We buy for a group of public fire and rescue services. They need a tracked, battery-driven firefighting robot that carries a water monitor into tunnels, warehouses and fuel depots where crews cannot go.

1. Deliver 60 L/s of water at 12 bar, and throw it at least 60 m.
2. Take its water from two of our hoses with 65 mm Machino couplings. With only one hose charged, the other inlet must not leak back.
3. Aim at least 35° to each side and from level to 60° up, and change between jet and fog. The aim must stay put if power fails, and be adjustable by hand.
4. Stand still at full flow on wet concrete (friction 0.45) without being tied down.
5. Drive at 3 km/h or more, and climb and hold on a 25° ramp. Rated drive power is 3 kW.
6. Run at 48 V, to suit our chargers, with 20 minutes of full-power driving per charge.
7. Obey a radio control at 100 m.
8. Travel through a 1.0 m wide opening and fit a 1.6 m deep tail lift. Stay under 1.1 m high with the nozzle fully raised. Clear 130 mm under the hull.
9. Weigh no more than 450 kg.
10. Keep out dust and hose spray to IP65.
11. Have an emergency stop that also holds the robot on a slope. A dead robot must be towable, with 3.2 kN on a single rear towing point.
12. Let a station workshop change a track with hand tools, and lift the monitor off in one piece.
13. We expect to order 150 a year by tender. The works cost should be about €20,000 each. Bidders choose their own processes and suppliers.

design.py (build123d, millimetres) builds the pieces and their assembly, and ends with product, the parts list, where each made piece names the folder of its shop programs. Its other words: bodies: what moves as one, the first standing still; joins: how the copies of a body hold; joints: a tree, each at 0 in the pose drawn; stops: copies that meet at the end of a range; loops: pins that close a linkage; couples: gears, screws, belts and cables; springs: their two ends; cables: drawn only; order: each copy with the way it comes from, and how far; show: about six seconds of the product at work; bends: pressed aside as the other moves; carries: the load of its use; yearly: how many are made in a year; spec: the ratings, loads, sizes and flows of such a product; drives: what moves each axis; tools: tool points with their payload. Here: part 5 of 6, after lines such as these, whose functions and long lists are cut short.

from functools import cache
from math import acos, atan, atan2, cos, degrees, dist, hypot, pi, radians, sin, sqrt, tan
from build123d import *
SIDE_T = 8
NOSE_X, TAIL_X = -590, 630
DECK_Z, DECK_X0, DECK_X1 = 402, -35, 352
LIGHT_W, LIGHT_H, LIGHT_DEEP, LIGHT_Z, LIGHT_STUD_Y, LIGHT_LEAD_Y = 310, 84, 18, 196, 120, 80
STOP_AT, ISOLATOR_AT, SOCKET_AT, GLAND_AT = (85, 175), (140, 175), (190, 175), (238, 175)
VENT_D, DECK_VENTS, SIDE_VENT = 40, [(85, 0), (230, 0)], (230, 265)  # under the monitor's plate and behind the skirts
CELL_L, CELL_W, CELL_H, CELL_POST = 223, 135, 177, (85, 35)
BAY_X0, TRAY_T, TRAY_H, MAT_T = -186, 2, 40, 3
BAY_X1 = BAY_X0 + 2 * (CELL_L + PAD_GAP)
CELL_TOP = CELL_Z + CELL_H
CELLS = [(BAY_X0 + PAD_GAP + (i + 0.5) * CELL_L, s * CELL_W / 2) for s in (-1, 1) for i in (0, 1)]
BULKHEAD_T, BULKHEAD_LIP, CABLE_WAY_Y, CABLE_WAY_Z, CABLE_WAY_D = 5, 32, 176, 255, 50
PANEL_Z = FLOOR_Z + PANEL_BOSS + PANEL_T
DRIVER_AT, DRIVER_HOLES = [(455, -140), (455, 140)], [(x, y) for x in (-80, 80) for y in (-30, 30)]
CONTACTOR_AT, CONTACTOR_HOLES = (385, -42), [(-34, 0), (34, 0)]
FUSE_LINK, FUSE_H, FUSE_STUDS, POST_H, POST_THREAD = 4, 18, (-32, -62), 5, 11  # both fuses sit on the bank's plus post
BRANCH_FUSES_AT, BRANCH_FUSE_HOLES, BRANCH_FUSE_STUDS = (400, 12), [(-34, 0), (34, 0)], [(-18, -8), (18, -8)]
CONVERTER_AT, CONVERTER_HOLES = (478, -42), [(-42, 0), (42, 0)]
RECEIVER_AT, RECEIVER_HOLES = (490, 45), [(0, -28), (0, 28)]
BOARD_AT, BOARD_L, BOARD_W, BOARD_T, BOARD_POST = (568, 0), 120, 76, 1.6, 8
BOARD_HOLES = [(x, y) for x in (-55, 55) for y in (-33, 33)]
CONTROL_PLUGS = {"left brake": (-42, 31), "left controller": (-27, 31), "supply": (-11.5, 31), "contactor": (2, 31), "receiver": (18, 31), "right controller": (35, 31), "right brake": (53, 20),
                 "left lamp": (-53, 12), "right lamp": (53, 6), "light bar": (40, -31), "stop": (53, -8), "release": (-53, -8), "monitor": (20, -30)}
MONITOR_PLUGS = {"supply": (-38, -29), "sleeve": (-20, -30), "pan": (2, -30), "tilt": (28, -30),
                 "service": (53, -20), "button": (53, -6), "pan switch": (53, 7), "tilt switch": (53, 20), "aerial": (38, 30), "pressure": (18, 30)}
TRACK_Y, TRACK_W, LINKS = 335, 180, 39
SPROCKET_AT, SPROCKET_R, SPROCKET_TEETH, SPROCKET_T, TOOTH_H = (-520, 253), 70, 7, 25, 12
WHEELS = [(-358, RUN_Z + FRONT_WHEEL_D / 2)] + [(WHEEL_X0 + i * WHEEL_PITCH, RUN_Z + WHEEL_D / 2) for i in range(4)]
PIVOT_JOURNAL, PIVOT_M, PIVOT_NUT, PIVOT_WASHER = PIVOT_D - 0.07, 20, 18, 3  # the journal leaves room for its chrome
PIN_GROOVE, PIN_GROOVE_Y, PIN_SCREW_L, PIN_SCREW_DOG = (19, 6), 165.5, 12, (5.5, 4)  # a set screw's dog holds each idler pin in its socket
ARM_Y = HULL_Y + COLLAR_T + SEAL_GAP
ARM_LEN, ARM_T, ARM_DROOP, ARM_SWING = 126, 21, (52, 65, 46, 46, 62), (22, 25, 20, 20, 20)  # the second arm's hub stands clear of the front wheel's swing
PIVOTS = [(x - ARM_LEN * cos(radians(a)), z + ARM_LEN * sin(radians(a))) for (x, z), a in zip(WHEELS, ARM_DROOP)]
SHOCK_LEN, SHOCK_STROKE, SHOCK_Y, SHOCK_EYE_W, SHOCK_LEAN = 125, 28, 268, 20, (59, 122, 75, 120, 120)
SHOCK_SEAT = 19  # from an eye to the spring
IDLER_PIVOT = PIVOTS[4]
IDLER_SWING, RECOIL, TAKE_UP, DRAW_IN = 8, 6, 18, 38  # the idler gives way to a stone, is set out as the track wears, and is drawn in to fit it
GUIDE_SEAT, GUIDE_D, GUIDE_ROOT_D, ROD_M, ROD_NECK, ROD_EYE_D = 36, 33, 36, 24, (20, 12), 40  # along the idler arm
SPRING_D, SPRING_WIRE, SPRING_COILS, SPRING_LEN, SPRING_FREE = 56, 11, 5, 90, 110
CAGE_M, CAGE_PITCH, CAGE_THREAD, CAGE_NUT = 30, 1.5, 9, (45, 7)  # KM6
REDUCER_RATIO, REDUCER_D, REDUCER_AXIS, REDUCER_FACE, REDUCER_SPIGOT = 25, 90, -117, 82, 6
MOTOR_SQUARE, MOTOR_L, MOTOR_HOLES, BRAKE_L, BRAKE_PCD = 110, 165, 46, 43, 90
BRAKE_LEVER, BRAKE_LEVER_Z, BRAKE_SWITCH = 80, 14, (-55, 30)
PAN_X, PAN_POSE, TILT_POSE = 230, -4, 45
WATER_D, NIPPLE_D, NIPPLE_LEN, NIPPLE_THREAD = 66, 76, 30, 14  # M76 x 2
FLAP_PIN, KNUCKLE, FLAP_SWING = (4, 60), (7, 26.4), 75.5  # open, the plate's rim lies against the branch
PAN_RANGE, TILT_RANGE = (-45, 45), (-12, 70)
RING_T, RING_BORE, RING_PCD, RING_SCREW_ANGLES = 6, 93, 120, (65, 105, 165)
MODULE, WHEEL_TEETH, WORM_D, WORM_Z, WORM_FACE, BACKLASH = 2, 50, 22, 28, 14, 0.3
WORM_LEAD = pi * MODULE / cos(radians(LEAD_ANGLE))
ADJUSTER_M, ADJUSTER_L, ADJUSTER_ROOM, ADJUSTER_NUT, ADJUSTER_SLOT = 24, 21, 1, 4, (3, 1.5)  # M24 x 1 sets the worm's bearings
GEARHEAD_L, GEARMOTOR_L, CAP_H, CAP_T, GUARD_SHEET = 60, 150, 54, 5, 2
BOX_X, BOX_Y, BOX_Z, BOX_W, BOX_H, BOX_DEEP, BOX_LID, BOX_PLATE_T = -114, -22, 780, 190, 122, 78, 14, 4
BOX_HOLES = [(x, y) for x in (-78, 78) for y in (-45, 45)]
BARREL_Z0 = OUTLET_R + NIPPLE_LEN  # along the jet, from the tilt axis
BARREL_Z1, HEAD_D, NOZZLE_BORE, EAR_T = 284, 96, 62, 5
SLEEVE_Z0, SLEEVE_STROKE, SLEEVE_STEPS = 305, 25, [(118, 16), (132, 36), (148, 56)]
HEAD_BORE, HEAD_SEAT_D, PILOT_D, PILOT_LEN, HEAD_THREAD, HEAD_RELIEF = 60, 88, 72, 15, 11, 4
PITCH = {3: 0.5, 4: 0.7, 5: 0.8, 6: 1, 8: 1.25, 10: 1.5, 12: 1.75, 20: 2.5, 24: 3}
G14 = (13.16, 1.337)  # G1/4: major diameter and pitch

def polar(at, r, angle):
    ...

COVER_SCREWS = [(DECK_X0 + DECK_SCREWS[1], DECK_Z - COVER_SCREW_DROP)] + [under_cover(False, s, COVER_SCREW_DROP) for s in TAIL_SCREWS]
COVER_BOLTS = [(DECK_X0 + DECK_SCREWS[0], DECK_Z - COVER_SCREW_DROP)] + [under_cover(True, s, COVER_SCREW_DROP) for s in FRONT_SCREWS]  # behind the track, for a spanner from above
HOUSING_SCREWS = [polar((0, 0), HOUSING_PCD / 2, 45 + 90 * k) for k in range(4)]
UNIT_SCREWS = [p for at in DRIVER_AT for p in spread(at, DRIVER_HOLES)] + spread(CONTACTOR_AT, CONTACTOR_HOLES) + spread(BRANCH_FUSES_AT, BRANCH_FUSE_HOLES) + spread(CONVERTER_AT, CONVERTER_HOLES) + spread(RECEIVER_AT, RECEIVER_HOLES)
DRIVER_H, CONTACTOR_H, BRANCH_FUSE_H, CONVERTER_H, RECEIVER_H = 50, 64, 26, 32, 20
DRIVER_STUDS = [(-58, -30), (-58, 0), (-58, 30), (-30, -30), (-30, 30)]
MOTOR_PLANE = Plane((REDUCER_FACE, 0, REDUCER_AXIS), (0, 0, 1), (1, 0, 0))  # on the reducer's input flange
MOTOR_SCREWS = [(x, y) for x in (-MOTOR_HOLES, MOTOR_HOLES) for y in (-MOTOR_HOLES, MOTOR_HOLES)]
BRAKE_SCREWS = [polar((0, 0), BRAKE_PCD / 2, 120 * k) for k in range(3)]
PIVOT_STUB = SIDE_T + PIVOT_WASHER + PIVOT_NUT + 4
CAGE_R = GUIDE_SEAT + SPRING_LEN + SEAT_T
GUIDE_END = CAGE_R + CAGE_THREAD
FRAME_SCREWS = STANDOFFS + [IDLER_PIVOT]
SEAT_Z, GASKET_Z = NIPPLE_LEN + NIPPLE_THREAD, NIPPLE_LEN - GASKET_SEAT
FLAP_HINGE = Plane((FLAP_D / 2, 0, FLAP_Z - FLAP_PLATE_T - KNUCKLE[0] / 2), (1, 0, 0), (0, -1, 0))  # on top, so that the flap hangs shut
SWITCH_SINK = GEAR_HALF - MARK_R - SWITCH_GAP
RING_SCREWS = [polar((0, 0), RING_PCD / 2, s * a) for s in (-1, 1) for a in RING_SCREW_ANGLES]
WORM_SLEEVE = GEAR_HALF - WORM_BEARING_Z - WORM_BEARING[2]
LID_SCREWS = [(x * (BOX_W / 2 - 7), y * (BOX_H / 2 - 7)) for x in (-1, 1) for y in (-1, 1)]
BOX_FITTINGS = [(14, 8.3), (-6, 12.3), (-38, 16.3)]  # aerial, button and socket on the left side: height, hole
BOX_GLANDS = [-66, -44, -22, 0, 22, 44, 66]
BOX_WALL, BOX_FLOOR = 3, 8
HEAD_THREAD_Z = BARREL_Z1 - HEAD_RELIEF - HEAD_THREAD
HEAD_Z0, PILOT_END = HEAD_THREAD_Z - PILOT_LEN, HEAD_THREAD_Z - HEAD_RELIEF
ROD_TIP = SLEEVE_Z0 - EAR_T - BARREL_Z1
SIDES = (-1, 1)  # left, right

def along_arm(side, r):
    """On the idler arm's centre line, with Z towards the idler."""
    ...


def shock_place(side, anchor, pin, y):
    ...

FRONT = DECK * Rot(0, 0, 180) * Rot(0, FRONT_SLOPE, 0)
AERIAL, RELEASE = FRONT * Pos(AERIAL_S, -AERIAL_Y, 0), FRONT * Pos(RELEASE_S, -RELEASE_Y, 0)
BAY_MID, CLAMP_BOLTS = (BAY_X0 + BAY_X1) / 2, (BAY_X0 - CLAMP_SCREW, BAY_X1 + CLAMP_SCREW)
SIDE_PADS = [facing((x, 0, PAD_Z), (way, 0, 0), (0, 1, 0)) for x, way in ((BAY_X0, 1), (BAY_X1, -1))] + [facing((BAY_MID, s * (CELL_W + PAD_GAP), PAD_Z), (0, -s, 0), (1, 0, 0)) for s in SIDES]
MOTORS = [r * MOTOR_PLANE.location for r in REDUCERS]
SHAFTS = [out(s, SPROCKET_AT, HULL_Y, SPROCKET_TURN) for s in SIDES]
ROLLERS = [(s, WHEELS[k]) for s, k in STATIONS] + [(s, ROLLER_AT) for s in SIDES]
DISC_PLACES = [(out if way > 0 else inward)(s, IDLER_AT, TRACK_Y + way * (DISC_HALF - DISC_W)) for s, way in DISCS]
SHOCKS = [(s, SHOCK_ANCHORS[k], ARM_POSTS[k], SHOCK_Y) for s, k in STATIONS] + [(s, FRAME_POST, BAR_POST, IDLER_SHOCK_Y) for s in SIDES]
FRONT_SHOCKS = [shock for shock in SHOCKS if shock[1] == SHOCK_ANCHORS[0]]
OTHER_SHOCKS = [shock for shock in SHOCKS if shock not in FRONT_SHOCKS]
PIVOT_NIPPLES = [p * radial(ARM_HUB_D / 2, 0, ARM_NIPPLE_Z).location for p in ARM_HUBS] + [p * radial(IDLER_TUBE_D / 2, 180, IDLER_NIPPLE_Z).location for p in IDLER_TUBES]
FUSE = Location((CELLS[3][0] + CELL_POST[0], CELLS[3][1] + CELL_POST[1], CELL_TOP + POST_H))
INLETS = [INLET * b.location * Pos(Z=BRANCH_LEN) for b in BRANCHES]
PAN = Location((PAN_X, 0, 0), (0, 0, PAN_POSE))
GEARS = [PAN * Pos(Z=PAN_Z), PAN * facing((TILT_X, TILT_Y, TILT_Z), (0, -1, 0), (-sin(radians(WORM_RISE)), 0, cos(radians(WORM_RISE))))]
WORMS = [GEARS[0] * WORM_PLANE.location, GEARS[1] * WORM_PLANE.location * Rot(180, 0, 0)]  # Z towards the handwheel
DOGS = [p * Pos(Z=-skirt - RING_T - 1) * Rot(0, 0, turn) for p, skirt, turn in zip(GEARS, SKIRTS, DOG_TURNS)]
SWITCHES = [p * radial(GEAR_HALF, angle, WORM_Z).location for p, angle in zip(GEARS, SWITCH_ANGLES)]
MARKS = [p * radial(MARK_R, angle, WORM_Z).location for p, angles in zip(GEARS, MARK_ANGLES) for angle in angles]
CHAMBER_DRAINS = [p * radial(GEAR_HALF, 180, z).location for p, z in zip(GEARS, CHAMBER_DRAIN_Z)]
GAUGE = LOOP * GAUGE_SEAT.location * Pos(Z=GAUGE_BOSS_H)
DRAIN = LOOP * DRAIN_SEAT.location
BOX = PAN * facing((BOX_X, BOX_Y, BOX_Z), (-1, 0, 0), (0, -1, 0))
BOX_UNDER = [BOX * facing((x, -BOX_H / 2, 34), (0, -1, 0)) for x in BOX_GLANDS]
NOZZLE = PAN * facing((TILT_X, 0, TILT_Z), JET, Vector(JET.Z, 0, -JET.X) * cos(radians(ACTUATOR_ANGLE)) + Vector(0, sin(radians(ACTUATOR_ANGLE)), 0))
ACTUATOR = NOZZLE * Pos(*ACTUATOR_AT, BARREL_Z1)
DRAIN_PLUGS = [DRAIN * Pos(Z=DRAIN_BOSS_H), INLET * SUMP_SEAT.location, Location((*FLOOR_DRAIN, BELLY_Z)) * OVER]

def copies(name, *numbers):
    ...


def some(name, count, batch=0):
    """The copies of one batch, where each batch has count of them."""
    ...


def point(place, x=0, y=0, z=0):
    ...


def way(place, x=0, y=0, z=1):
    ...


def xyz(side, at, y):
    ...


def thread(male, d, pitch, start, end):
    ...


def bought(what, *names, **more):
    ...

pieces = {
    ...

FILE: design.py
    **bought("ISO4032 M20", "Pivot nut"), **bought("ISO7089 M20", "Pivot washer"),
    **bought("ORING 79x3.5", "Swivel seal", material="rubber NBR"),
    **bought("ORING 67.5x2.5", "Head seal", material="rubber NBR"),
    **bought("ORING 91x2.5", "Sleeve seal", material="rubber NBR"),
    **bought("ISO7380 M8x12", "Cover screw", finish="stainless steel"), **bought("ISO4017 M8x12", "Cover bolt", finish="stainless steel"),
    **bought("ISO7380 M5x8", "Lip screw", finish="stainless steel"), **bought("ISO7380 M5x10", "Handwheel screw", finish="stainless steel"), **bought("ISO4762 M5x16", "Ring screw", finish="stainless steel"),
    **bought("ISO7380 M8x12", "Skirt screw", "Arm cover screw", finish="brass"),
    **bought("ISO7380 M4x8", "Guard screw", "Steady screw"), **bought("ISO7380 M4x10", "Box screw"), **bought("ISO7380 M4x12", "Ear screw"),
    **bought("ISO10642 M8x20", "Frame screw", "Foot screw"),
    **bought("ISO4762 M10x25", "Plate bolt", finish="blackened steel"), **bought("ISO4762 M10x45", "Foot bolt", finish="blackened steel"), **bought("ISO4017 M10x40", "Collar bolt"),
    **bought("ISO4017 M10x20", "Pivot bolt", "Sprocket bolt"), **bought("ISO4017 M10x25", "Hub bolt", finish="stainless steel"), **bought("ISO4017 M8x25", "Clamp bolt"),
    **bought("ISO4762 M8x30", "Housing screw"), **bought("ISO4762 M8x25", "Motor screw"), **bought("ISO4762 M6x16", "Panel screw"), **bought("ISO4762 M4x40", "Brake screw"),
    **bought("ISO4762 M4x20", "Lid screw"), **bought("ISO4762 M4x12", "Cap screw", "Gearhead screw"), **bought("ISO4762 M4x10", "Unit screw"), **bought("ISO4762 M3x6", "Board screw"),
    **bought("ISO7089 M10", "Plate washer", "Foot washer"), **bought("ROD M10x50", "Grip stud"),
    **bought("ISO4035 M24", "Tension nut"), **bought("ISO4032 M24", "Lock nut"), **bought("ISO4026 M6x12", "Mark screw"),
    **bought("ISO7040 M10", "Foot nut"), **bought("ISO7040 M8", "Headlamp nut", "Clamp nut"), **bought("ISO7040 M6", "Light nut", "Actuator nut"),
    **bought("ISO7040 M12", "Baffle nut", material="stainless steel 316"),
}

for name, threads in {
    "Reducer case": [thread(False, 8, 1.25, (x, y, 0), (x, y, -12)) for x, y in HOUSING_SCREWS] + [thread(False, 8, 1.25, *(point(MOTOR_PLANE.location, x, y, z) for z in (0, -14))) for x, y in MOTOR_SCREWS],
    "Motor stator": [thread(False, 4, 0.7, (x, y, MOTOR_L), (x, y, MOTOR_L - 12)) for x, y in BRAKE_SCREWS],
    "Battery": [thread(False, 6, 1, (x, CELL_POST[1], CELL_H + POST_H), (x, CELL_POST[1], CELL_H + POST_H - POST_THREAD)) for x in (-CELL_POST[0], CELL_POST[0])],
    "Pin screw": [thread(True, 8, PITCH[8], 0, PIN_SCREW_DOG[1] - PIN_SCREW_L)],
    "Sheath stop": [thread(True, 6, 1, 0, -7)], "Pivot pin": [thread(True, PIVOT_M, PITCH[PIVOT_M], -PIVOT_STUB, -SIDE_T - 1)],
    "Spring guide": [thread(True, CAGE_M, CAGE_PITCH, CAGE_R + 2.5, GUIDE_END)], "Cage nut": [thread(False, CAGE_M, CAGE_PITCH, 0, CAGE_NUT[1])],
    "Worm sleeve": [thread(True, ADJUSTER_M, 1, WORM_SLEEVE + 1, ADJUSTER_L)], "Worm cap": [thread(False, ADJUSTER_M, 1, 0, CAP_T)], "Worm nut": [thread(False, ADJUSTER_M, 1, 0, ADJUSTER_NUT)],
    "Board post": [thread(True, 3, 0.5, 0, -6), thread(False, 3, 0.5, BOARD_POST, BOARD_POST - 6)],
    **{n: [thread(True, 22, 1.5, 0, -14)] for n in ("Stop button", "Isolator", "Charging socket", "Release knob")},
    "Vent": [thread(True, VENT_D, 1.5, 0, -16)], "Vent nut": [thread(False, VENT_D, 1.5, 0, 5)],
    "Switch nut": [thread(False, 22, 1.5, 0, 5)], "Gland nut": [thread(False, 16, 1.5, 0, 5)], "Aerial nut": [thread(False, 8, 0.75, 0, 4)], "Sensor nut": [thread(False, 8, 1, 0, 4)],
    "Deck gland": [thread(True, 16, 1.5, 0, -8)], "Aerial": [thread(True, 8, 0.75, 0, -12)],
    **{n: [thread(True, 12, 1.5, 0, -8)] for n in ("Box gland", "Lamp gland")},
    "Light bar": [thread(True, 6, 1, (s * LIGHT_STUD_Y, 14, 0), (s * LIGHT_STUD_Y, 14, -14)) for s in SIDES],
    "Headlamp": [thread(True, 8, 1.25, 0, -15)],
    "Coupling": [thread(True, NIPPLE_D, 2, -NIPPLE_THREAD, -3)], "Inlet socket": [thread(False, NIPPLE_D, 2, NIPPLE_LEN - NIPPLE_THREAD, NIPPLE_LEN)],
    "Nipple": [thread(True, NIPPLE_D, 2, NIPPLE_LEN, SEAT_Z)],
    "Barrel": [thread(False, NIPPLE_D, 2, BARREL_Z0, BARREL_Z0 + NIPPLE_THREAD), thread(False, NIPPLE_D, 2, PILOT_END, BARREL_Z1)],
    "Nozzle head": [thread(True, NIPPLE_D, 2, HEAD_THREAD_Z, HEAD_THREAD_Z + HEAD_THREAD)],
    "Gauge case": [thread(True, *G14, 0, -12)], "Drain plug": [thread(True, *G14, 0, -12)],
    **{n: [thread(True, 6, 1, 0, -5)] for n in ("Grease nipple", "Pivot nipple", "Drain valve")}, "Proximity switch": [thread(True, 8, 1, -SWITCH_SINK, 20)],
    "Actuator case": [thread(True, 20, 1.5, 0, EAR_T)], "Actuator rod": [thread(True, 6, 1, ROD_TIP, ROD_TIP + EAR_T + 8)],
    "Box aerial": [thread(True, 8, 0.75, 0, -6)], "Box button": [thread(True, 12, 0.75, 0, -16)], "Box socket": [thread(True, 16, 1, 0, -12)],
    "Box": [thread(False, 4, 0.7, (x, y, 0), (x, y, BOX_FLOOR)) for x, y in BOX_HOLES] + [thread(False, 3, 0.5, (x, y, BOX_FLOOR + 2), (x, y, BOX_FLOOR - 5)) for x, y in BOARD_HOLES]
           + [thread(False, 4, 0.7, (x, y, BOX_DEEP - BOX_LID), (x, y, BOX_DEEP - BOX_LID - 12)) for x, y in LID_SCREWS]
           + [thread(False, round(d), pitch, (BOX_W / 2, height, 30), (BOX_W / 2 - BOX_WALL, height, 30)) for (height, d), pitch in zip(BOX_FITTINGS, (0.75, 0.75, 1))]
           + [thread(False, 12, 1.5, (x, -BOX_H / 2, 34), (x, BOX_WALL - BOX_H / 2, 34)) for x in BOX_GLANDS],
}.items():
    pieces[name]["threads"] = threads

bodies, joints, joins, couples, loops, stops, springs, bends, drives, order = {"hull": []}, [], [], [], [], [], [], [], [], []
UP, DOWN, AHEAD, ASTERN = [0, 0, 1], [0, 0, -1], [-1, 0, 0], [1, 0, 0]


def join(how, one, *others):
    joins.extend([one, other, how] for other in others)


def hinge(name, on, at, axis, parts, **more):
    bodies[name] = parts
    joints.append({"name": name, "type": "hinge", "on": on, "moves": name, "at": at, "axis": axis, **more})


def slide(name, on, at, axis, parts, **more):
    hinge(name, on, at, axis, parts, **more)
    joints[-1]["type"] = "slide"


def put(names, source=None, travel=40, **more):
    return {"put": [names] if isinstance(names, str) else names, **({"from": source, "travel": travel} if source else {}), **more}


def back(direction):
    return [-v for v in direction]


def built_aside(name, steps, source=None, travel=40, **more):
    return [{"group": name, "steps": steps}, put("@" + name, source, travel, **more)]


def rings(kind, n):
    return [f"{kind} bearing outer-{n}", f"{kind} bearing inner-{n}"]


def shock_parts(n):
    """Body, rod and spring of one of SHOCKS."""
    kind, batch = ("Front shock", FRONT_SHOCKS) if SHOCKS[n - 1] in FRONT_SHOCKS else ("Shock", OTHER_SHOCKS)
    return [f"{kind} {part}-{batch.index(SHOCKS[n - 1]) + 1}" for part in ("body", "rod", "spring")]


def hang_shock(n, arm):
    side, anchor, pin, y = SHOCKS[n - 1]
    place, (body, rod, spring) = shock_place(*SHOCKS[n - 1]), shock_parts(n)
    hinge(f"shock {n}", "hull", xyz(side, anchor, y), ACROSS, [body])
    slide(f"shock rod {n}", f"shock {n}", point(place), way(place), [rod], range=[-SHOCK_STROKE, 0])
    loops.append({"between": [f"shock rod {n}", arm], "at": xyz(side, pin, y), "axis": ACROSS})
    springs.append({"copy": spring, "from": [f"shock {n}", point(place, z=SHOCK_SEAT)], "to": [f"shock rod {n}", point(place, z=SHOCK_LEN - SHOCK_SEAT)]})
    return [body, rod, spring]


def packed(n, outward):
    """A pivot's bushes, their O-rings and its grease nipple."""
    return [put(f"{name}-{k}", side) for name in ("Bush", "Pivot seal") for k, side in ((2 * n - 1, back(outward)), (2 * n, outward))] + [put(f"Pivot nipple-{n}", way(PIVOT_NIPPLES[n - 1]), 10)]


def mount_wheel(n, name, on, side_name):
    """A wheel with its bearings, on its axle; gives what stays with the axle."""
    side, at = ROLLERS[n - 1]
    outward = [0, side, 0]
    roller = f"Front wheel-{(side + 3) // 2}" if at == WHEELS[0] else f"Road wheel-{n - 1 - (n > 5)}"
    hinge(name, on, xyz(side, at, TRACK_Y), ACROSS, [roller, *some("Wheel bearing outer", 2, n - 1)])
    join("press", roller, *some("Wheel bearing outer", 2, n - 1))
    couples.append({"follows": name, "drive": f"{side_name} sprocket", "between": [roller, f"Sprocket-{(side + 3) // 2}"], "belt": f"Track-{(side + 3) // 2}"})
    order.extend(built_aside(name, [put(roller), put(rings("Wheel", 2 * n - 1), back(outward)), put(f"Wheel spacer-{n}", outward, 140), put(rings("Wheel", 2 * n), outward)], outward, 160))
    order.extend([put(f"Hub cap-{n}", outward), put(f"Hub bolt-{n}", outward)])
    return [*some("Wheel bearing inner", 2, n - 1), f"Wheel spacer-{n}", f"Hub cap-{n}", f"Hub bolt-{n}"]


ACROSS = [0, -1, 0]  # a wheel that turns about this rolls ahead, and an arm lifts

# The hull is MIG-welded in a jig. Every thread without a lock nut is set in medium thread locker, which also seals the tapped holes through the hull;
# the drive housings' flanges, the pivot pins' collars, the flaps' pins, the lamps and the gauge's thread are set in sealant.
order += [put("Belly-1"), put("Battery tray-1", UP, 60), put(some("Panel boss", 4), UP), put(some("Bulkhead", 2), UP, 200)]
join("weld", "Belly-1", "Battery tray-1", *some("Panel boss", 4), *some("Bulkhead", 2), *some("Side plate", 2), *some("Guard lug", 2), *some("End rail", 2))
for i, side in enumerate(SIDES):
    studs = [*some("Hull post", 5, i), *some("Bump post", 5, i), *some("Standoff", 3, i), f"Roller axle-{i + 1}", f"Stop post-{i + 1}", f"Tow eye-{i + 1}"]
    joins += [[doubler, post_copy, "weld"] for doubler, post_copy in zip(some("Doubler", 5, i), studs)]
    join("weld", f"Side plate-{i + 1}", *studs, *some("Doubler", 5, i), *some("Bulkhead", 2), "Cross shaft-1", "Front rail-1", "Tail rail-1", *some("End rail", 2))
    order += built_aside(f"side {i + 1}", [put(f"Side plate-{i + 1}"), put(studs, [0, side, 0]), put(some("Doubler", 5, i), [0, -side, 0], 20)], [0, side, 0])
join("weld", "Guard tube-1", *some("Guard lug", 2))
order += [put(["Front rail-1", "Tail rail-1", *some("End rail", 2)], UP), put(some("Guard lug", 2), AHEAD), put("Guard tube-1", ACROSS, 420), put("Cross shaft-1", ACROSS, 460)]
order += [put(f"Tube cap-{i + 1}", [0, side, 0], 15) for i, side in enumerate(SIDES)]
join("press", "Guard tube-1", *some("Tube cap", 2))
order += [put(["Light bar-1", *some("Light lens", 2)], ASTERN), put(some("Light nut", 2), AHEAD, 20)]
join("glue", "Light bar-1", *some("Light lens", 2))
order += [put([f"Headlamp-{n}", f"Headlamp lens-{n}"], AHEAD, 20) for n in (1, 2)] + [put(some("Headlamp nut", 2), ASTERN, 20), put(some("Lamp gland", 2), AHEAD, 20), put("Drain plug-3", DOWN, 15)]
order += [step for n, side in zip((3, 4), SIDES) for step in (put(f"Vent-{n}", [0, side, 0], 20), put(f"Vent nut-{n}", [0, -side, 0], 15))]

closing = []  # tracks, frames and skirts go on after the covers
for i, (side, side_name) in enumerate(zip(SIDES, ("left", "right"))):
    n, outward = i + 1, [0, side, 0]
    one = lambda name: f"{name}-{n}"
    order += [put(some("Pivot pin", 4, i), outward), put(some("Pivot washer", 4, i), back(outward), 30), put(some("Pivot nut", 4, i), back(outward), 25), put(one("Idler pin"), outward, 70), put(one("Pin screw"), UP, 15),
              put(f"Shaft spacer-{3 * i + 1}", outward, 210)]
    # Track drive
    hinge(f"{side_name} sprocket", "hull", xyz(side, SPROCKET_AT, TRACK_Y), ACROSS,
          [*map(one, ("Sprocket", "Sprocket hub", "Drive shaft", "Reducer output", "Input key", "Sprocket key", "Sprocket washer", "Sprocket bolt")), *some("Drive bearing inner", 2, i)])
    hinge(f"{side_name} rotor", "hull", point(MOTORS[i]), ASTERN, [*map(one, ("Motor rotor", "Reducer input", "Brake disc"))])
    couples.append({"follows": f"{side_name} rotor", "drive": f"{side_name} sprocket", "ratio": side * REDUCER_RATIO, "between": [one("Reducer input"), one("Reducer output")], "unit": True})
    drives.append({"joint": f"{side_name} sprocket", "by": [one("Motor stator"), one("Motor rotor")], "rated": 108, "peak": 260, "speed": 720, "brake": True})
    join("press", one("Drive shaft"), *some("Drive bearing inner", 2, i))
    join("press", one("Drive housing"), one("Shaft seal"))
    join("snap", one("Drive housing"), one("Drive clip"))
    join("weld", one("Sprocket"), one("Sprocket hub"))
    order += built_aside(f"{side_name} motor", [
        put([*map(one, ("Reducer case", "Reducer output", "Reducer input"))]), put([one("Motor stator"), one("Motor rotor")], ASTERN, 50), put(some("Motor screw", 4, i), ASTERN, 190),
        put([one("Brake body"), one("Brake disc")], ASTERN), put(some("Brake screw", 3, i), ASTERN, 50)], path=[[0, -side * 20, 0], [8, 0, 0], [0, 0, 250]])
    # The cones are packed with water-resistant EP2 grease, and the housing a third full; the lip seal shuts its outer end, and the reducer's face, in sealant, the inner one
    cups, cones = some("Drive bearing outer", 2, i), some("Drive bearing inner", 2, i)
    shaft = [put(one("Drive shaft")), put(cones[0], back(outward), 100), put(cones[1], outward, 120), put(one("Input key"), way(SHAFTS[i], 1, 0, 0), 15)]
    order += built_aside(f"{side_name} output", [
        put(one("Drive housing")), put(cups[1], back(outward), 100), *built_aside(f"{side_name} shaft", shaft, back(outward), 180), put(cups[0], back(outward), 100),
        put(one("Drive spacer"), back(outward), 90), put(one("Drive clip"), back(outward), 90), put(one("Shaft seal"), outward, 100)], outward, 95)
    order += [put(some("Housing screw", 4, i), outward, 110)]

    # Road arms. The front shocks' heavier springs are fitted at 1900 N, since the track's tension lifts their wheels; the others have 350 N
    for k in range(5):
        m, arm = 5 * i + k + 1, f"{side_name} arm {k + 1}"
        bushes, seals, welded = some("Bush", 2, m - 1), some("Pivot seal", 2, m - 1), [f"Wheel axle-{m}", f"Arm post-{m}"]
        hinge(arm, "hull", xyz(side, PIVOTS[k], ARM_Y), ACROSS, [f"Road arm-{m}", f"Arm hub-{m}", f"Pivot nipple-{m}", *bushes, *seals, *welded, f"Shock washer-{2 * m}", f"Shock screw-{2 * m}"], range=[0, ARM_SWING[k]])
        join("weld", f"Road arm-{m}", f"Arm hub-{m}", *welded)
        join("press", f"Arm hub-{m}", *bushes)
        join("press", f"Bump post-{m}", f"Bump rubber-{m}")
        stops += [{"joint": arm, "at": 0, "between": shock_parts(m)[:2]}, {"joint": arm, "at": ARM_SWING[k], "between": [f"Road arm-{m}", f"Bump rubber-{m}"]}]
        order += [put(f"Bump rubber-{m}", outward)]
        order += built_aside(arm, [put(f"Road arm-{m}"), put(f"Arm hub-{m}", outward), put(welded, outward), *packed(m, outward)], outward, 210)
        if k < 4:
            order += [put(f"End washer-{m - i}", outward), put(f"Pivot bolt-{m - i}", outward)]
        order += [put(hang_shock(m, arm), outward, 60), put(some("Shock washer", 2, m - 1), outward), put(some("Shock screw", 2, m - 1), outward)]
        bodies[arm] += mount_wheel(m, f"{side_name} wheel {k + 1}", arm, side_name)
    mount_wheel(10 + n, f"{side_name} roller", "hull", side_name)
    order += [put(one("Sprocket key"), way(SHAFTS[i], 1, 0, 0), 15), *built_aside(f"{side_name} sprocket", [put(one("Sprocket hub")), put(one("Sprocket"), back(outward))], outward, 70),
              put(one("Sprocket washer"), outward), put(one("Sprocket bolt"), outward)]

    # Idler arm and tensioner
    arm, slider, to_idler = f"{side_name} idler arm", f"{side_name} tensioner", way(along_arm(side, 0))
    hinge(arm, "hull", xyz(side, IDLER_PIVOT, TRACK_Y), ACROSS,
          [*map(one, ("Idler tube", "Idler bar", "Bar post", "Spring guide", "Cage nut", "Arm cover", "Arm cover rim")), *some("Bush", 2, 10 + i), *some("Pivot seal", 2, 10 + i), f"Pivot nipple-{10 + n}",
           *some("Cover boss", 2, i), *some("Arm cover screw", 2, i), f"Shock washer-{2 * (10 + n)}", f"Shock screw-{2 * (10 + n)}"], range=[0, IDLER_SWING])
    slide(slider, arm, point(along_arm(side, 0)), to_idler,
          [*map(one, ("Tension rod", "Rod eye", "Spring seat", "Spring cup", "Tension nut", "Lock nut", "Idler axle", "Stop collar", "Collar bolt")), *some("Wheel bearing inner", 4, 6 + i), *some("Disc spacer", 2, i)], range=[-RECOIL, 0])  # its recoil
    frame = f"{side_name.capitalize()} frame-1"
    stops += [{"joint": arm, "at": IDLER_SWING, "between": [one("Stop collar"), one("Stop post")]}, {"joint": slider, "at": -RECOIL, "between": [one("Spring cup"), one("Spring guide")]},
              {"joint": slider, "at": 0, "between": [one("Spring seat"), one("Cage nut")]}]
    springs.append({"copy": one("Tension spring"), "from": [arm, point(along_arm(side, GUIDE_SEAT))], "to": [slider, point(along_arm(side, GUIDE_SEAT + SPRING_LEN))]})
    join("weld", one("Idler tube"), one("Idler bar"), one("Spring guide"))
    join("weld", one("Idler bar"), one("Bar post"), *some("Cover boss", 2, i))
    join("weld", one("Tension rod"), one("Rod eye"))
    join("weld", one("Arm cover"), one("Arm cover rim"))
    join("weld", frame, one("Frame post"))
    join("press", one("Idler tube"), *some("Bush", 2, 10 + i))
    steps = [put(one("Idler tube")), put(one("Spring guide"), to_idler), put(one("Idler bar"), outward), put(one("Bar post"), back(outward)), put(some("Cover boss", 2, i), outward),
             *packed(10 + n, outward), put(one("Tension spring"), to_idler, 120), put(one("Spring seat"), to_idler), put(one("Cage nut"), to_idler)]  # the spring is caged under a press
    steps += built_aside(f"{side_name} rod", [put(one("Tension rod")), *(put(one(name), to_idler, 110) for name in ("Spring cup", "Tension nut", "Lock nut")), put(one("Rod eye"), to_idler)], to_idler, 100)
    for d in (2 * n - 1, 2 * n):
        disc, away = f"Idler disc-{d}", way(DISC_PLACES[d - 1])
        hinge(f"idler {d}", slider, point(DISC_PLACES[d - 1]), ACROSS, [disc, *some("Wheel bearing outer", 2, 11 + d)])
        join("press", disc, *some("Wheel bearing outer", 2, 11 + d))
        couples.append({"follows": f"idler {d}", "drive": f"{side_name} sprocket", "between": [disc, one("Sprocket")], "belt": one("Track")})
        bends.append([one("Track"), disc])
        steps += built_aside(f"idler {d}", [put(disc), put(rings("Wheel", 23 + 2 * d), back(away)), put(f"Disc spacer-{d}", away), put(rings("Wheel", 24 + 2 * d), away)], path=[[4 * v for v in away], [130 * v for v in to_idler]])
    steps += [put(one("Idler axle"), outward, 150), put(one("Stop collar"), back(outward)), put(one("Collar bolt"), back(outward), 50)]
    steps += [put(hang_shock(10 + n, arm), back(outward), 60), put(f"Shock washer-{2 * (10 + n)}", back(outward)), put(f"Shock screw-{2 * (10 + n)}", back(outward))]
    order += [put(f"Shaft spacer-{3 * i + 2}", outward, 180), *built_aside(arm, steps, outward, 220), put(f"Shaft spacer-{3 * i + 3}", outward)]
    # The endless track is laid over the sprocket and levered over the idler, which, with the nuts backed off and drawn in by DRAW_IN, frees 74 mm: its horns need 61.
    closing += [put(one("Track"), in_place="wound"), *built_aside(f"{side_name} frame", [put(frame), put(one("Frame post"), back(outward))], outward, 70)]
    closing += [put(some("Frame screw", len(FRAME_SCREWS), i), outward), put(f"Shock washer-{2 * (10 + n) - 1}", back(outward), 20), put(f"Shock screw-{2 * (10 + n) - 1}", back(outward))]
    closing += built_aside(f"{side_name} arm cover", [put(one("Arm cover")), put(one("Arm cover rim"), back(outward))], outward)
    closing += [put(some("Arm cover screw", 2, i), outward), put(one("Skirt"), outward), put(some("Skirt screw", 3, i), outward)]
    bends += [[one("Track"), one("Arm cover rim")], [one("Track"), one("Arm cover")]]

# Battery, electrics and covers
order += [put(some("Grommet", 2), ASTERN, 12), put(some("Grommet", 2, 1), AHEAD, 12), put("Cable bush-1", AHEAD, 10)]
for i in (0, 1):
    join("snap", f"Bulkhead-{i + 1}", *some("Grommet", 2, i))
    join("glue", f"Bulkhead-{i + 1}", f"Side pad-{i + 1}")
join("press", "Belly-1", "Cable bush-1")
order += [*built_aside("sheath bracket", [put("Sheath bracket-1"), put(some("Sheath stop", 2), ASTERN, 10)], path=[[-2, 0, 0], [0, 0, 60], [-60, 0, 0], [0, 0, 120]]), put(some("Bracket screw", 2), path=[[-90, 0, 0], [0, 0, 180]])]
order += [put("Battery mat-1", path=[[0, 0, 190], [-700, 0, 0]])]
order += [put(f"Side pad-{n}", path=[way(p, z=BAY_MID - BAY_X0), [0, 0, 260]]) for n, p in enumerate(SIDE_PADS[:2], 1)] + [put(copies("Side pad", 3, 4), path=[[100, 0, 0], [0, 0, 260]])]
join("glue", "Battery tray-1", "Battery mat-1", *copies("Side pad", 3, 4))
order += [put(f"Battery-{n}", path=[[CELL_L, 0, 0], [0, 0, 260]]) for n in (1, 3)] + [put(f"Battery-{n}", UP, 260) for n in (2, 4)]
order += [*built_aside("clamp", [put("Clamp bar-1"), put("Clamp pad-1", DOWN)], path=[[0, 0, 20], [-560, 0, 0]]), put(some("Clamp bolt", 2), UP)]
order += [put(f"Clamp nut-{i + 1}", path=[[0, 0, -20], [110 * s, 0, 0], [0, 0, 120]]) for i, s in enumerate(SIDES)]
join("glue", "Clamp bar-1", "Clamp pad-1")
order += [put("Fuse-1", UP), put("Fuse screw-1", UP), put(some("Edge trim", 2), ASTERN, 15)]
join("glue", "Bulkhead-2", *some("Edge trim", 2))
order += built_aside("panel", [put("Panel-1"), put([*some("Motor controller", 2), "Contactor-1", "Branch fuses-1", "Converter-1", "Receiver-1", *some("Board post", 4)], UP), put(some("Unit screw", len(UNIT_SCREWS)), UP, 80),
                               put("Control board-1", UP), put(some("Board screw", 4), UP)], path=[[-8, 0, 0], [0, 0, 120], [68, 0, 0], [0, 0, 150]])
order += [put(some("Panel screw", 4), UP, 160), put("Deck gasket-1", UP), put("Front gasket-1", UP), put("Tail gasket-1", UP)]
join("glue", "Side plate-1", "Deck gasket-1", "Front gasket-1", "Tail gasket-1")
join("weld", "Deck-1", "Front tube-1", "Rear tube-1")
join("weld", "Front tube-1", "Nut strip-1")
join("weld", "Rear tube-1", "Nut strip-2")
order += built_aside("front cover", [put("Front cover-1"), put(["Aerial-1", "Release knob-1"], way(FRONT)), put(["Aerial nut-1", "Switch nut-4"], back(way(FRONT)))], UP, 60)
order += [put("Tail cover-1", UP, 60), put(some("Lip screw", 2), AHEAD, 15), put(some("Lip screw", 2, 1), ASTERN, 15)]
order += built_aside("deck", [put("Deck-1"), put(["Front tube-1", "Rear tube-1"], UP), put(some("Nut strip", 2), ACROSS, 340),
                              put(["Stop button-1", "Isolator-1", "Charging socket-1", "Deck gland-1", *some("Vent", 2)], UP, 70), put([*some("Switch nut", 3), "Gland nut-1", *some("Vent nut", 2)], DOWN, 70)], UP, 80)
# The covers are clamped down on their gaskets while their screws go in
order += [put(some("Cover screw", len(COVER_SCREWS), i) + some("Cover bolt", len(COVER_BOLTS), i), [0, side, 0], 13) for i, side in enumerate(SIDES)] + closing


# Monitor: housings and spigots are finished first. The base, the pan link and the outlet are then TIG-welded in jigs that hold them on their seats and set the two axes square,
# tested at 18 bar, painted, and put together on a bench.
def swivel_steps(i):
    """Ring, bearings, wheel and liner go onto a spigot from its nose."""
    n, on = i + 1, way(GEARS[i])
    return [put(f"Swivel ring-{n}", on, 100), put(rings("Swivel", 2 * n - 1), on, 100), *[put("Swivel spacer-1", on, 80)] * (not i),
            *(put(f"Swivel key-{2 * i + k + 1}", way(GEARS[i], x, 0, 0), 15) for k, x in enumerate((1, -1))), put(f"Worm wheel-{n}", on, 70),
            *(put(f"Mark screw-{k + 1}", way(MARKS[k]), 15) for k in (2 * i, 2 * i + 1)), put(rings("Swivel", 2 * n), on), put(f"Circlip-{n}", on), put(f"Seal liner-{n}", on)]


def worm_steps(i):
    n, tail, head = i + 1, back(way(WORMS[i])), way(WORMS[i])
    return [put(f"Worm-{n}", tail, 172, lead=WORM_LEAD, at=point(WORMS[i])), put(rings("Worm", 2 * n - 1), tail), put(rings("Worm", 2 * n), head, 70),
            *built_aside(f"worm sleeve {n}", [put(f"Worm sleeve-{n}"), put(f"Worm seal-{n}", tail), put(f"Bore seal-{2 * n - 1}", tail)], head, 70),
            put(f"Worm cap-{n}", path=[way(WORMS[i], z=42.5), way(WORMS[i], 0, -250, 0)]), put(some("Cap screw", 4, i), head, 20),
            *built_aside(f"gearmotor {n}", [put([f"{name}-{n}" for name in ("Gearhead", "Gearmotor", "Gearmotor cap", "Gearmotor shaft")]), put(f"Bore seal-{2 * n}", head)], tail, 30),
            put(some("Gearhead screw", 4, i), tail, 180), put(f"Worm nut-{n}", head), put(f"Grease nipple-{n}", way(GEARS[i], 1, 0, 0), 10), put(f"Drain valve-{n}", way(CHAMBER_DRAINS[i]), 10),
            put(f"Proximity switch-{n}", way(SWITCHES[i]), 12), put(f"Sensor nut-{n}", way(SWITCHES[i]), 24)]


def with_dog(axis, i):
    """A spigot with its dog welded on, as it is finished on the lathe."""
    return f"{axis.lower()} spigot", [put(f"{axis} spigot-1"), put(f"{axis} dog-1", way(DOGS[i], 1, 0, 0))]


def turns_with_spigot(i):
    return [f"Worm wheel-{i + 1}", *some("Mark screw", 2, i), *some("Swivel key", 2, i), f"Circlip-{i + 1}", f"Seal liner-{i + 1}", *some("Swivel bearing inner", 2, i)]


JET_WAY, LEFT = way(NOZZLE), way(PAN, 0, -1, 0)
GAUGE_PARTS = ["Gauge case-1", "Gauge dial-1", "Gauge pointer-1", "Gauge glass-1"]
hinge("pan", "hull", point(GEARS[0]), UP,
      [*(c for name in ("Swivel seal", "Swivel ring", "Worm sleeve", "Worm seal", "Worm nut", "Drain valve", "Steady screw", "Worm cap", "Gearhead", "Gearmotor", "Gearmotor cap", "Grease nipple", "Proximity switch", "Sensor nut", "Grip", "Guard screw") for c in some(name, 2)),
       *(c for name in ("Swivel bearing outer", "Worm bearing outer", "Bore seal", "Box screw", "Lid screw") for c in some(name, 4)), *some("Cap screw", 8), *some("Gearhead screw", 8), *some("Ring screw", 2 * len(RING_SCREWS)), *some("Board screw", 4, 1), *some("Box gland", len(BOX_GLANDS)),
       *(f"{name}-1" for name in ("Pan housing", "Gear housing", "Riser elbow", "Loop", "Gauge boss", "Drain boss", "Drain plug", "Handle post", "Grip stud", "Steady", "Motor guard", "Box plate", "Box", "Box lid", "Monitor board", "Box aerial", "Box button", "Box socket")), *GAUGE_PARTS],
      range=[end - PAN_POSE for end in PAN_RANGE])
hinge("tilt", "pan", point(GEARS[1]), back(LEFT),
      [*(f"{name}-1" for name in ("Tilt spigot", "Tilt dog", "Outlet elbow", "Nipple", "Nozzle gasket", "Barrel", "Spider", "Baffle", "Baffle nut", "Nozzle head", "Head seal", "Sleeve seal", "Fixed ear", "Actuator case")), *some("Guide ring", 2), *turns_with_spigot(1)],
      range=[end - TILT_POSE for end in TILT_RANGE])
# These are the ranges between the stops. The sleeve would meet the front cover 20 degrees below level and a track at 14:
# the lower mark stops the motor at 10, and the dog stops the handwheel at 12. Above 7 bar, or without the gauge's signal, the controller keeps the nozzle above +35.
# Each gearmotor's absolute encoder keeps the aim through a stop, a loss of power or a turn by hand: nothing homes, and after a reset nothing moves until it is told to, not even up to +35.
slide("sleeve", "tilt", point(NOZZLE), JET_WAY, ["Sleeve-1", "Sleeve ear-1", *some("Ear screw", 3), "Actuator rod-1", "Actuator nut-1"], range=[0, SLEEVE_STROKE])
drives.append({"joint": "sleeve", "by": ["Actuator case-1", "Actuator rod-1"], "rated": 400, "peak": 600, "speed": 6})
for i, (axis, housing, ends, more) in enumerate((("pan", "Pan housing-1", [end - PAN_POSE for end in PAN_RANGE], ["Pan handwheel-1", "Spring pin-1"]),
                                                 ("tilt", "Gear housing-1", [end - TILT_POSE for end in TILT_RANGE], ["Muff-1", "Extension-1", "Tilt handwheel-1", "Handwheel washer-1", "Handwheel screw-1", *copies("Spring pin", 2, 3, 4)]))):
    n, spigot_copy, dog = i + 1, f"{axis.capitalize()} spigot-1", f"{axis.capitalize()} dog-1"
    stops += [{"joint": axis, "at": at, "between": [dog, f"Swivel ring-{n}"]} for at in ends]
    hinge(f"{axis} worm", "pan", point(WORMS[i]), way(WORMS[i]), [f"Worm-{n}", f"Gearmotor shaft-{n}", *some("Worm bearing inner", 2, i), *more])
    couples.append({"follows": f"{axis} worm", "drive": axis, "ratio": -SIDES[i] * WHEEL_TEETH, "between": [f"Worm-{n}", f"Worm wheel-{n}"]})
    drives.append({"joint": axis, "by": [f"Gearhead-{n}", f"Gearmotor shaft-{n}"], "rated": 80, "peak": 120, "speed": 6})  # the peak is what the bridge's 2.9 A allow
    join("press", f"Worm-{n}", *some("Worm bearing inner", 2, i), f"Spring pin-{n}")
    join("press", housing, *some("Worm bearing outer", 2, i))
    join("press", spigot_copy, f"Seal liner-{n}")
    join("press", f"Worm sleeve-{n}", f"Worm seal-{n}")
    join("glue", housing, *some("Swivel bearing outer", 2, i))  # they slide in, so that no force goes through their balls; a light retaining compound keeps them from creeping
    join("weld", spigot_copy, dog)
    join("snap", spigot_copy, f"Circlip-{n}")
join("press", "Extension-1", *copies("Spring pin", 3, 4))
join("press", "Gauge dial-1", "Gauge pointer-1")  # it turns on the gauge's own movement
join("glue", "Gauge case-1", "Gauge dial-1")
join("crimp", "Gauge case-1", "Gauge glass-1")
join("weld", "Inlet body-1", "Foot-1", *some("Gusset", 2), *some("Inlet socket", 2), "Pan spigot-1")
join("weld", "Foot-1", *some("Gusset", 2), *some("Foot boss", 2))
join("weld", "Riser elbow-1", "Pan housing-1", "Loop-1", "Handle post-1")
join("weld", "Loop-1", "Gear housing-1", "Gauge boss-1", "Drain boss-1")
join("weld", "Handle post-1", "Box plate-1")
join("weld", "Outlet elbow-1", "Tilt spigot-1", "Nipple-1")

base_steps = [put("Foot-1"), put("Inlet body-1", UP), put(some("Gusset", 2), AHEAD), put(some("Foot boss", 2), AHEAD), *(put(f"Inlet socket-{i + 1}", way(p)) for i, p in enumerate(INLETS)), *built_aside(*with_dog("Pan", 0), UP)]
base_steps += [put("Drain plug-2", way(DRAIN_PLUGS[1]), 15), put("Monitor plate-1", DOWN), put("Foot screw-1", DOWN), put(some("Foot washer", 2), UP, 10), put(some("Foot bolt", 2), UP, 46), put(some("Foot nut", 2), DOWN), *swivel_steps(0)]

for i, (p, name) in enumerate(zip(INLETS, ("left flap", "right flap"))):
    n, pin = i + 1, p * FLAP_HINGE.location
    hinge(name, "hull", point(pin), way(pin), [f"{piece}-{n}" for piece in ("Flap plate", "Flap knuckle", "Flap", "Flap washer", "Flap screw")], range=[0, FLAP_SWING], holds_by="load")
    stops += [{"joint": name, "at": 0, "between": [f"Flap-{n}", f"Coupling-{n}"]}, {"joint": name, "at": FLAP_SWING, "between": [f"Flap plate-{n}", "Inlet body-1"]}]
    join("weld", f"Flap plate-{n}", f"Flap knuckle-{n}")
    join("press", f"Inlet socket-{n}", f"Flap pin-{n}")
    base_steps += built_aside(name, [put(f"Flap plate-{n}"), put(f"Flap knuckle-{n}", back(way(p))), *(put(f"{piece}-{n}", way(p)) for piece in ("Flap", "Flap washer", "Flap screw"))], path=[way(p, -2.9, 0, 0), way(p, z=40)])
    base_steps += [put(f"Flap pin-{n}", way(pin, z=SIDES[i]), 65), put(f"Inlet gasket-{n}", way(p)), put(f"Coupling-{n}", way(p))]
outlet_steps = [put("Outlet elbow-1"), *built_aside(*with_dog("Tilt", 1), LEFT), put("Nipple-1", JET_WAY), *swivel_steps(1)]
link_steps = [put("Pan housing-1"), put("Riser elbow-1", UP), put("Handle post-1", UP), put("Box plate-1", way(BOX)),
              *built_aside("loop", [put("Loop-1"), put("Gauge boss-1", way(GAUGE)), put("Drain boss-1", way(DRAIN)), put("Gear housing-1", back(LEFT))], LEFT),
              put("Swivel seal-1", DOWN, 100), put("Swivel seal-2", back(LEFT), 80), *built_aside("outlet", outlet_steps, back(LEFT), 85), put(some("Ring screw", len(RING_SCREWS), 1), back(LEFT), 20),
              *worm_steps(1), put("Muff-1", path=[way(WORMS[1], z=24), way(WORMS[1], -200, 0, 0)]),
              put("Steady-1", way(WORMS[1]), 120), put(some("Steady screw", 2), LEFT, 10), put("Extension-1", way(WORMS[1]), 260), put(copies("Spring pin", 2, 3), way(WORMS[1], -1, 0, 0), 150)]
nozzle_steps = [put("Barrel-1"), *built_aside("baffle", [put("Nozzle head-1"), put("Guide ring-1", JET_WAY, 70), put("Sleeve seal-1", JET_WAY), put("Guide ring-2", JET_WAY), put("Spider-1", back(JET_WAY)), put("Baffle-1", JET_WAY, 190), put("Baffle nut-1", back(JET_WAY)),
                                                         put("Fixed ear-1", back(JET_WAY), 90), put("Head seal-1", back(JET_WAY), 60)], JET_WAY, 80),
                put(["Actuator case-1", "Actuator rod-1"], back(JET_WAY)),
                *built_aside("sleeve", [put("Sleeve-1"), put("Sleeve ear-1", back(JET_WAY)), put(some("Ear screw", 3), back(JET_WAY))], JET_WAY, 110), put("Actuator nut-1", JET_WAY, 10)]
box_steps = [put("Box-1"), put("Monitor board-1", way(BOX), 60), put(some("Board screw", 4, 1), way(BOX), 60), put(["Box aerial-1", "Box button-1", "Box socket-1"], LEFT), put(some("Box gland", len(BOX_GLANDS)), DOWN),
             put("Box lid-1", way(BOX)), put(some("Lid screw", 4), way(BOX))]
order += [*built_aside("monitor base", base_steps, UP), put(some("Plate washer", 4), UP, 10), put(some("Plate bolt", 4), UP, 25), *built_aside("pan link", link_steps, UP, 100),
          *(put(some("Ring screw", len(RING_SCREW_ANGLES), i), path=[[0, 0, -20], [0, 50 * side, 0], [100, 200 * side, 0]]) for i, side in enumerate(SIDES)), *worm_steps(0),
          put("Pan handwheel-1", way(WORMS[0])), put("Spring pin-1", way(WORMS[0], 1, 0, 0), 30), put("Tilt handwheel-1", way(WORMS[1])), put("Spring pin-4", way(WORMS[1], 1, 0, 0), 30),
          put("Handwheel washer-1", way(WORMS[1]), 10), put("Handwheel screw-1", way(WORMS[1]), 15),
          put("Motor guard-1", way(GEARS[1], 1, 0, 0), 10), put(some("Guard screw", 2), way(GEARS[1], 1, 0, 0), 10), put("Drain plug-1", way(DRAIN), 15), put(GAUGE_PARTS, way(GAUGE), 20),
          *built_aside("box", box_steps, way(BOX), 10), put(some("Box screw", 4), back(way(BOX)), 12), put("Grip stud-1", LEFT, 60), put("Grip-1", LEFT), put("Grip-2", back(LEFT)),
          put("Nozzle gasket-1", JET_WAY), *built_aside("nozzle", nozzle_steps, JET_WAY)]


def lead(d, finish, *stations):
    """A cable through these places; each is on the hull, or is given as (body, place)."""
    stations = [s if isinstance(s[0], str) else ("hull", s) for s in stations]
    places = [Vector(*at) for _, at in stations]
    legs = [(b - a).normalized() for a, b in zip(places, places[1:])]
    ways = [legs[0], *((a + b).normalized() for a, b in zip(legs, legs[1:])), legs[-1]]
    return {"d": d, "finish": finish, "through": [[body, [round(v, 2) for v in at], [round(v, 4) for v in w]] for (body, _), at, w in zip(stations, places, ways)]}


def stud(at, offset, high):
    return at[0] + offset[0], at[1] + offset[1], PANEL_Z + high + 8


def over(at, rise, x=0, y=0):
    return at[0] + x, at[1] + y, at[2] + rise


def plug(name, rise=30):
    """The last two places of a cable that comes down onto a plug of the control board."""
    x, y = CONTROL_PLUGS[name]
    at = BOARD_AT[0] - y, BOARD_AT[1] + x, PANEL_Z + BOARD_POST + BOARD_T
    return over(at, rise), over(at, 1)


def on_pan(*places):
    return [("pan", point(PAN, *at)) for at in places]


def into_box(n, name):
    """Up through a gland of the monitor's box, and onto a plug of its board."""
    x, y = MONITOR_PLUGS[name]
    return [("pan", point(BOX_UNDER[n], z=z)) for z in (30, -8)] + [("pan", point(BOX, x, y, z)) for z in (BOX_FLOOR + 26, BOX_FLOOR + 3 + BOARD_T)]


def box_wire(n, deep, name, finish, aside=0):
    """From the back of a fitting in the box's side to its plug."""
    x, y = MONITOR_PLUGS[name]
    fitting = [point(BOX, BOX_W / 2 - inset, BOX_FITTINGS[n][0] + aside, 30) for inset in (deep, deep + 10)]
    return lead(2, finish, *(("pan", at) for at in fitting + [point(BOX, x, y + aside, z) for z in (BOX_FLOOR + 20, BOX_FLOOR + 3 + BOARD_T)]))


PLUS, MINUS, SHEATH = "red rubber", "black rubber", "black rubber"
POSTS = {(i, end): (x + end * CELL_POST[0], y + (CELL_POST[1] if y > 0 else -CELL_POST[1]), CELL_TOP + 9) for i, (x, y) in enumerate(CELLS) for end in SIDES}
FUSE_OUT, CHARGE_OUT = (point(FUSE, x, 0, FUSE_H + 8) for x in FUSE_STUDS)
MAIN_IN, MAIN_OUT = stud(CONTACTOR_AT, (0, 14), CONTACTOR_H), stud(CONTACTOR_AT, (0, -14), CONTACTOR_H)
STUDS = [[stud(at, offset, DRIVER_H) for offset in DRIVER_STUDS] for at in DRIVER_AT]  # battery minus, motor, battery plus, signals, Hall sensors
FEED_IN, FEED_OUT = (stud(BRANCH_FUSES_AT, offset, BRANCH_FUSE_H) for offset in BRANCH_FUSE_STUDS)
ISOLATOR, SOCKET, STOP = ((*at, DECK_Z - drop) for at, drop in ((ISOLATOR_AT, 52), (SOCKET_AT, 30), (STOP_AT, 48)))
CONVERTER, RECEIVER = (*CONVERTER_AT, PANEL_Z + CONVERTER_H), (*RECEIVER_AT, PANEL_Z + RECEIVER_H)
LEVER_SWITCHES = [over(point(p, BRAKE_SWITCH[0], 0, MOTOR_L + BRAKE_SWITCH[1]), -10) for p in MOTORS]
TIE_Z, TIED_ANGLE = 72, -112  # the tilt motor's cable lies along its case, under the brush's cap
TIED_AT = polar((0, 0), 31, TIED_ANGLE)


def channel(side, dy, dz):
    """Through both bulkheads, beside the batteries."""
    return [(x, side * (CABLE_WAY_Y + dy), CABLE_WAY_Z + dz) for x in (BAY_X0 - 25, BAY_X0 + 15, BAY_X1 - 15, BAY_X1 + 25)]


# 48 V rail: four 12 V 52 Ah blocks in series, 75 A at the motors' rating and 180 A at their peak, in 25 mm2 silicone cable: the 200 A fuse on the battery's post, 250 A isolator, contactor, two controllers (16 mm2 each).
#   Each controller (40 A, 100 A peak) drives one track motor by a 3 x 6 mm2 cable, and reads its Hall sensors by a 5-core cable.
#   The charging socket has a 15 A fuse of its own in the same block, and 2.5 mm2 leads. Every heavy lead passes the bulkheads through a grommet.
# 24 V rail: the converter, fed from behind the isolator through a second 15 A fuse, gives 15 A to the control board, in 2 x 2.5 mm2.
#   The stop button (10 A) feeds the board's outputs for the contactor's coil (0.5 A) and the two brakes (1 A each): pressed, it opens the contactor and the brakes close.
#   The contactor's coil also runs through the switches of both brakes' hand levers, in series (2-core): with a brake held open, it stays open, and the board flashes the lamps.
#   The board switches the headlamps (0.7 A each) and the light bar (1.5 A), feeds and reads the receiver, and gives each controller speed, direction and enable.
#   Every lead that leaves the hull has a fuse of its own on the board, so that a crushed one leaves the drives alive: each headlamp 2 A, the light bar 3 A, the monitor 7 A.
#   Supply (VH, 4 pins), monitor (VH, 5), receiver (XH, 5) and controllers (XH, 4) have unlike plugs, so that no swap puts 24 V on a signal or on ground.
#   A screened 4-core cable takes 24 V (7 A at most, also behind the stop button) and RS-485 through the deck gland and a slack loop to the monitor board.
#   Its bridges drive the pan and tilt motors (limited to 2.9 A; 6-core, with their absolute encoders) and the sleeve's actuator (1 A; 2-core); it reads both proximity switches (3-core) and the pressure gauge (2-core, 4 to 20 mA).
#   The box's button, service socket and aerial are wired to plugs of the same board; switches, gauge, button and socket lie behind a 1 A fuse.
# 5 V rail: a regulator on each board, for its processor and the encoders; from it, 3.3 V for the monitor's radio.
cables = [
    *(lead(9.5, MINUS, POSTS[i, 1], over(POSTS[i, 1], 6, 27), POSTS[i + 1, -1]) for i in (0, 2)),
    lead(9.5, MINUS, POSTS[0, -1], over(POSTS[0, -1], 16, y=103), POSTS[2, -1]),
    lead(9.5, PLUS, FUSE_OUT, (204, 136, 360), (190, 156, 328), (162, 168, 308), over(ISOLATOR, -22, 6), over(ISOLATOR, 0, 4)),
    lead(9.5, PLUS, over(ISOLATOR, 0, -4), over(ISOLATOR, -35, -2), (175, 190, 290), (230, 176, 272), (290, 176, 272), (345, 110, 295), over(MAIN_IN, 45, -8, 35), MAIN_IN),
    *(lead(8, PLUS, MAIN_OUT, over(MAIN_OUT, 30 + 25 * i, 12 * i), over(STUDS[i][2], 40 + 20 * i, y=-10 * s), STUDS[i][2]) for i, s in enumerate(SIDES)),
    *(lead(8, MINUS, POSTS[1, 1], (216 - 12 * i, -142, 352), (196 - 12 * i, dy - CABLE_WAY_Y, 310), (214 - 8 * i, dy - CABLE_WAY_Y, CABLE_WAY_Z + dz + 6), *channel(-1, -dy, dz)[2:], *rest, over(STUDS[i][0], 36, -10), STUDS[i][0])
      for i, dy, dz, rest in ((0, -7, 12, []), (1, 3, 14, [(340, -130, 296), (362, 20, 304)]))),
    lead(3.5, PLUS, over(SOCKET, 0, 4), over(SOCKET, -14, 2, -10), (182, 135, 368), CHARGE_OUT),
    lead(3.5, MINUS, over(SOCKET, 0, -4), over(SOCKET, -14, -4, -6), (160, 130, 360), (156, 70, 366), (215, -50, 362), POSTS[1, 1]),
    lead(3.5, PLUS, MAIN_IN, over(MAIN_IN, 6, -2, 20), over(FEED_IN, 24), FEED_IN),
    lead(3.5, PLUS, FEED_OUT, over(FEED_OUT, 24, 6, -6), over(CONVERTER, 30, -30, 18), over(CONVERTER, 0, -24, 14)),
    lead(3.5, MINUS, STUDS[0][0], over(STUDS[0][0], 24, 14, 10), over(CONVERTER, 45, -26, -30), over(CONVERTER, 0, -24, -14)),
    lead(7, SHEATH, over(CONVERTER, 0, 12), over(CONVERTER, 26, 22, 6), *plug("supply", 44)),
    lead(4, SHEATH, over(MAIN_IN, -8, 20, -14), over(MAIN_IN, 14, 45, -4), (490, 0, 250), *plug("contactor", 40)),
    lead(4, SHEATH, over(RECEIVER, 0, 10), over(RECEIVER, 22, 18, -6), *plug("receiver")),
    lead(5, SHEATH, STOP, over(STOP, -24, 4), (140, 196, 290), (230, 192, 262), (290, 192, 262), (380, 196, 258), (540, 150, 245), *plug("stop", 40)),
    lead(3, SHEATH, point(AERIAL, z=-12), point(AERIAL, z=-28), (-30, -145, 362), (280, -135, 368), (400, -20, 315), over(RECEIVER, 45, -16), over(RECEIVER, 0, -12)),
    lead(5, SHEATH, (TAIL_X, LIGHT_LEAD_Y, LIGHT_Z + 14), (TAIL_X - 14, LIGHT_LEAD_Y, LIGHT_Z + 14), (603, 60, 222), *plug("light bar", 22)),
    lead(7, SHEATH, *plug("monitor", 44)[::-1], (545, 60, 262), (400, 160, 335), (290, 175, 355), (*GLAND_AT, DECK_Z - 16), (*GLAND_AT, DECK_Z + 30), (265, 200, 482), (340, 220, 503), (410, 220, 507), (470, 212, 490),
         (485, 172, 465), (430, 140, 455), (340, 135, 462), (230, 135, 472), (130, 125, 510), *on_pan((-135, 75, 610)), *into_box(0, "supply")),
    lead(4, SHEATH, *(("tilt", point(ACTUATOR, z=z)) for z in (-120, -180, -230)), *on_pan((-168, 74, 568), (-136, 62, 566), (-124, 42, 604), (-143, 20, 658)),
         *into_box(1, "sleeve")),  # it follows the barrel down and loops round the tilt axis, with slack for the nozzle's lowest aim
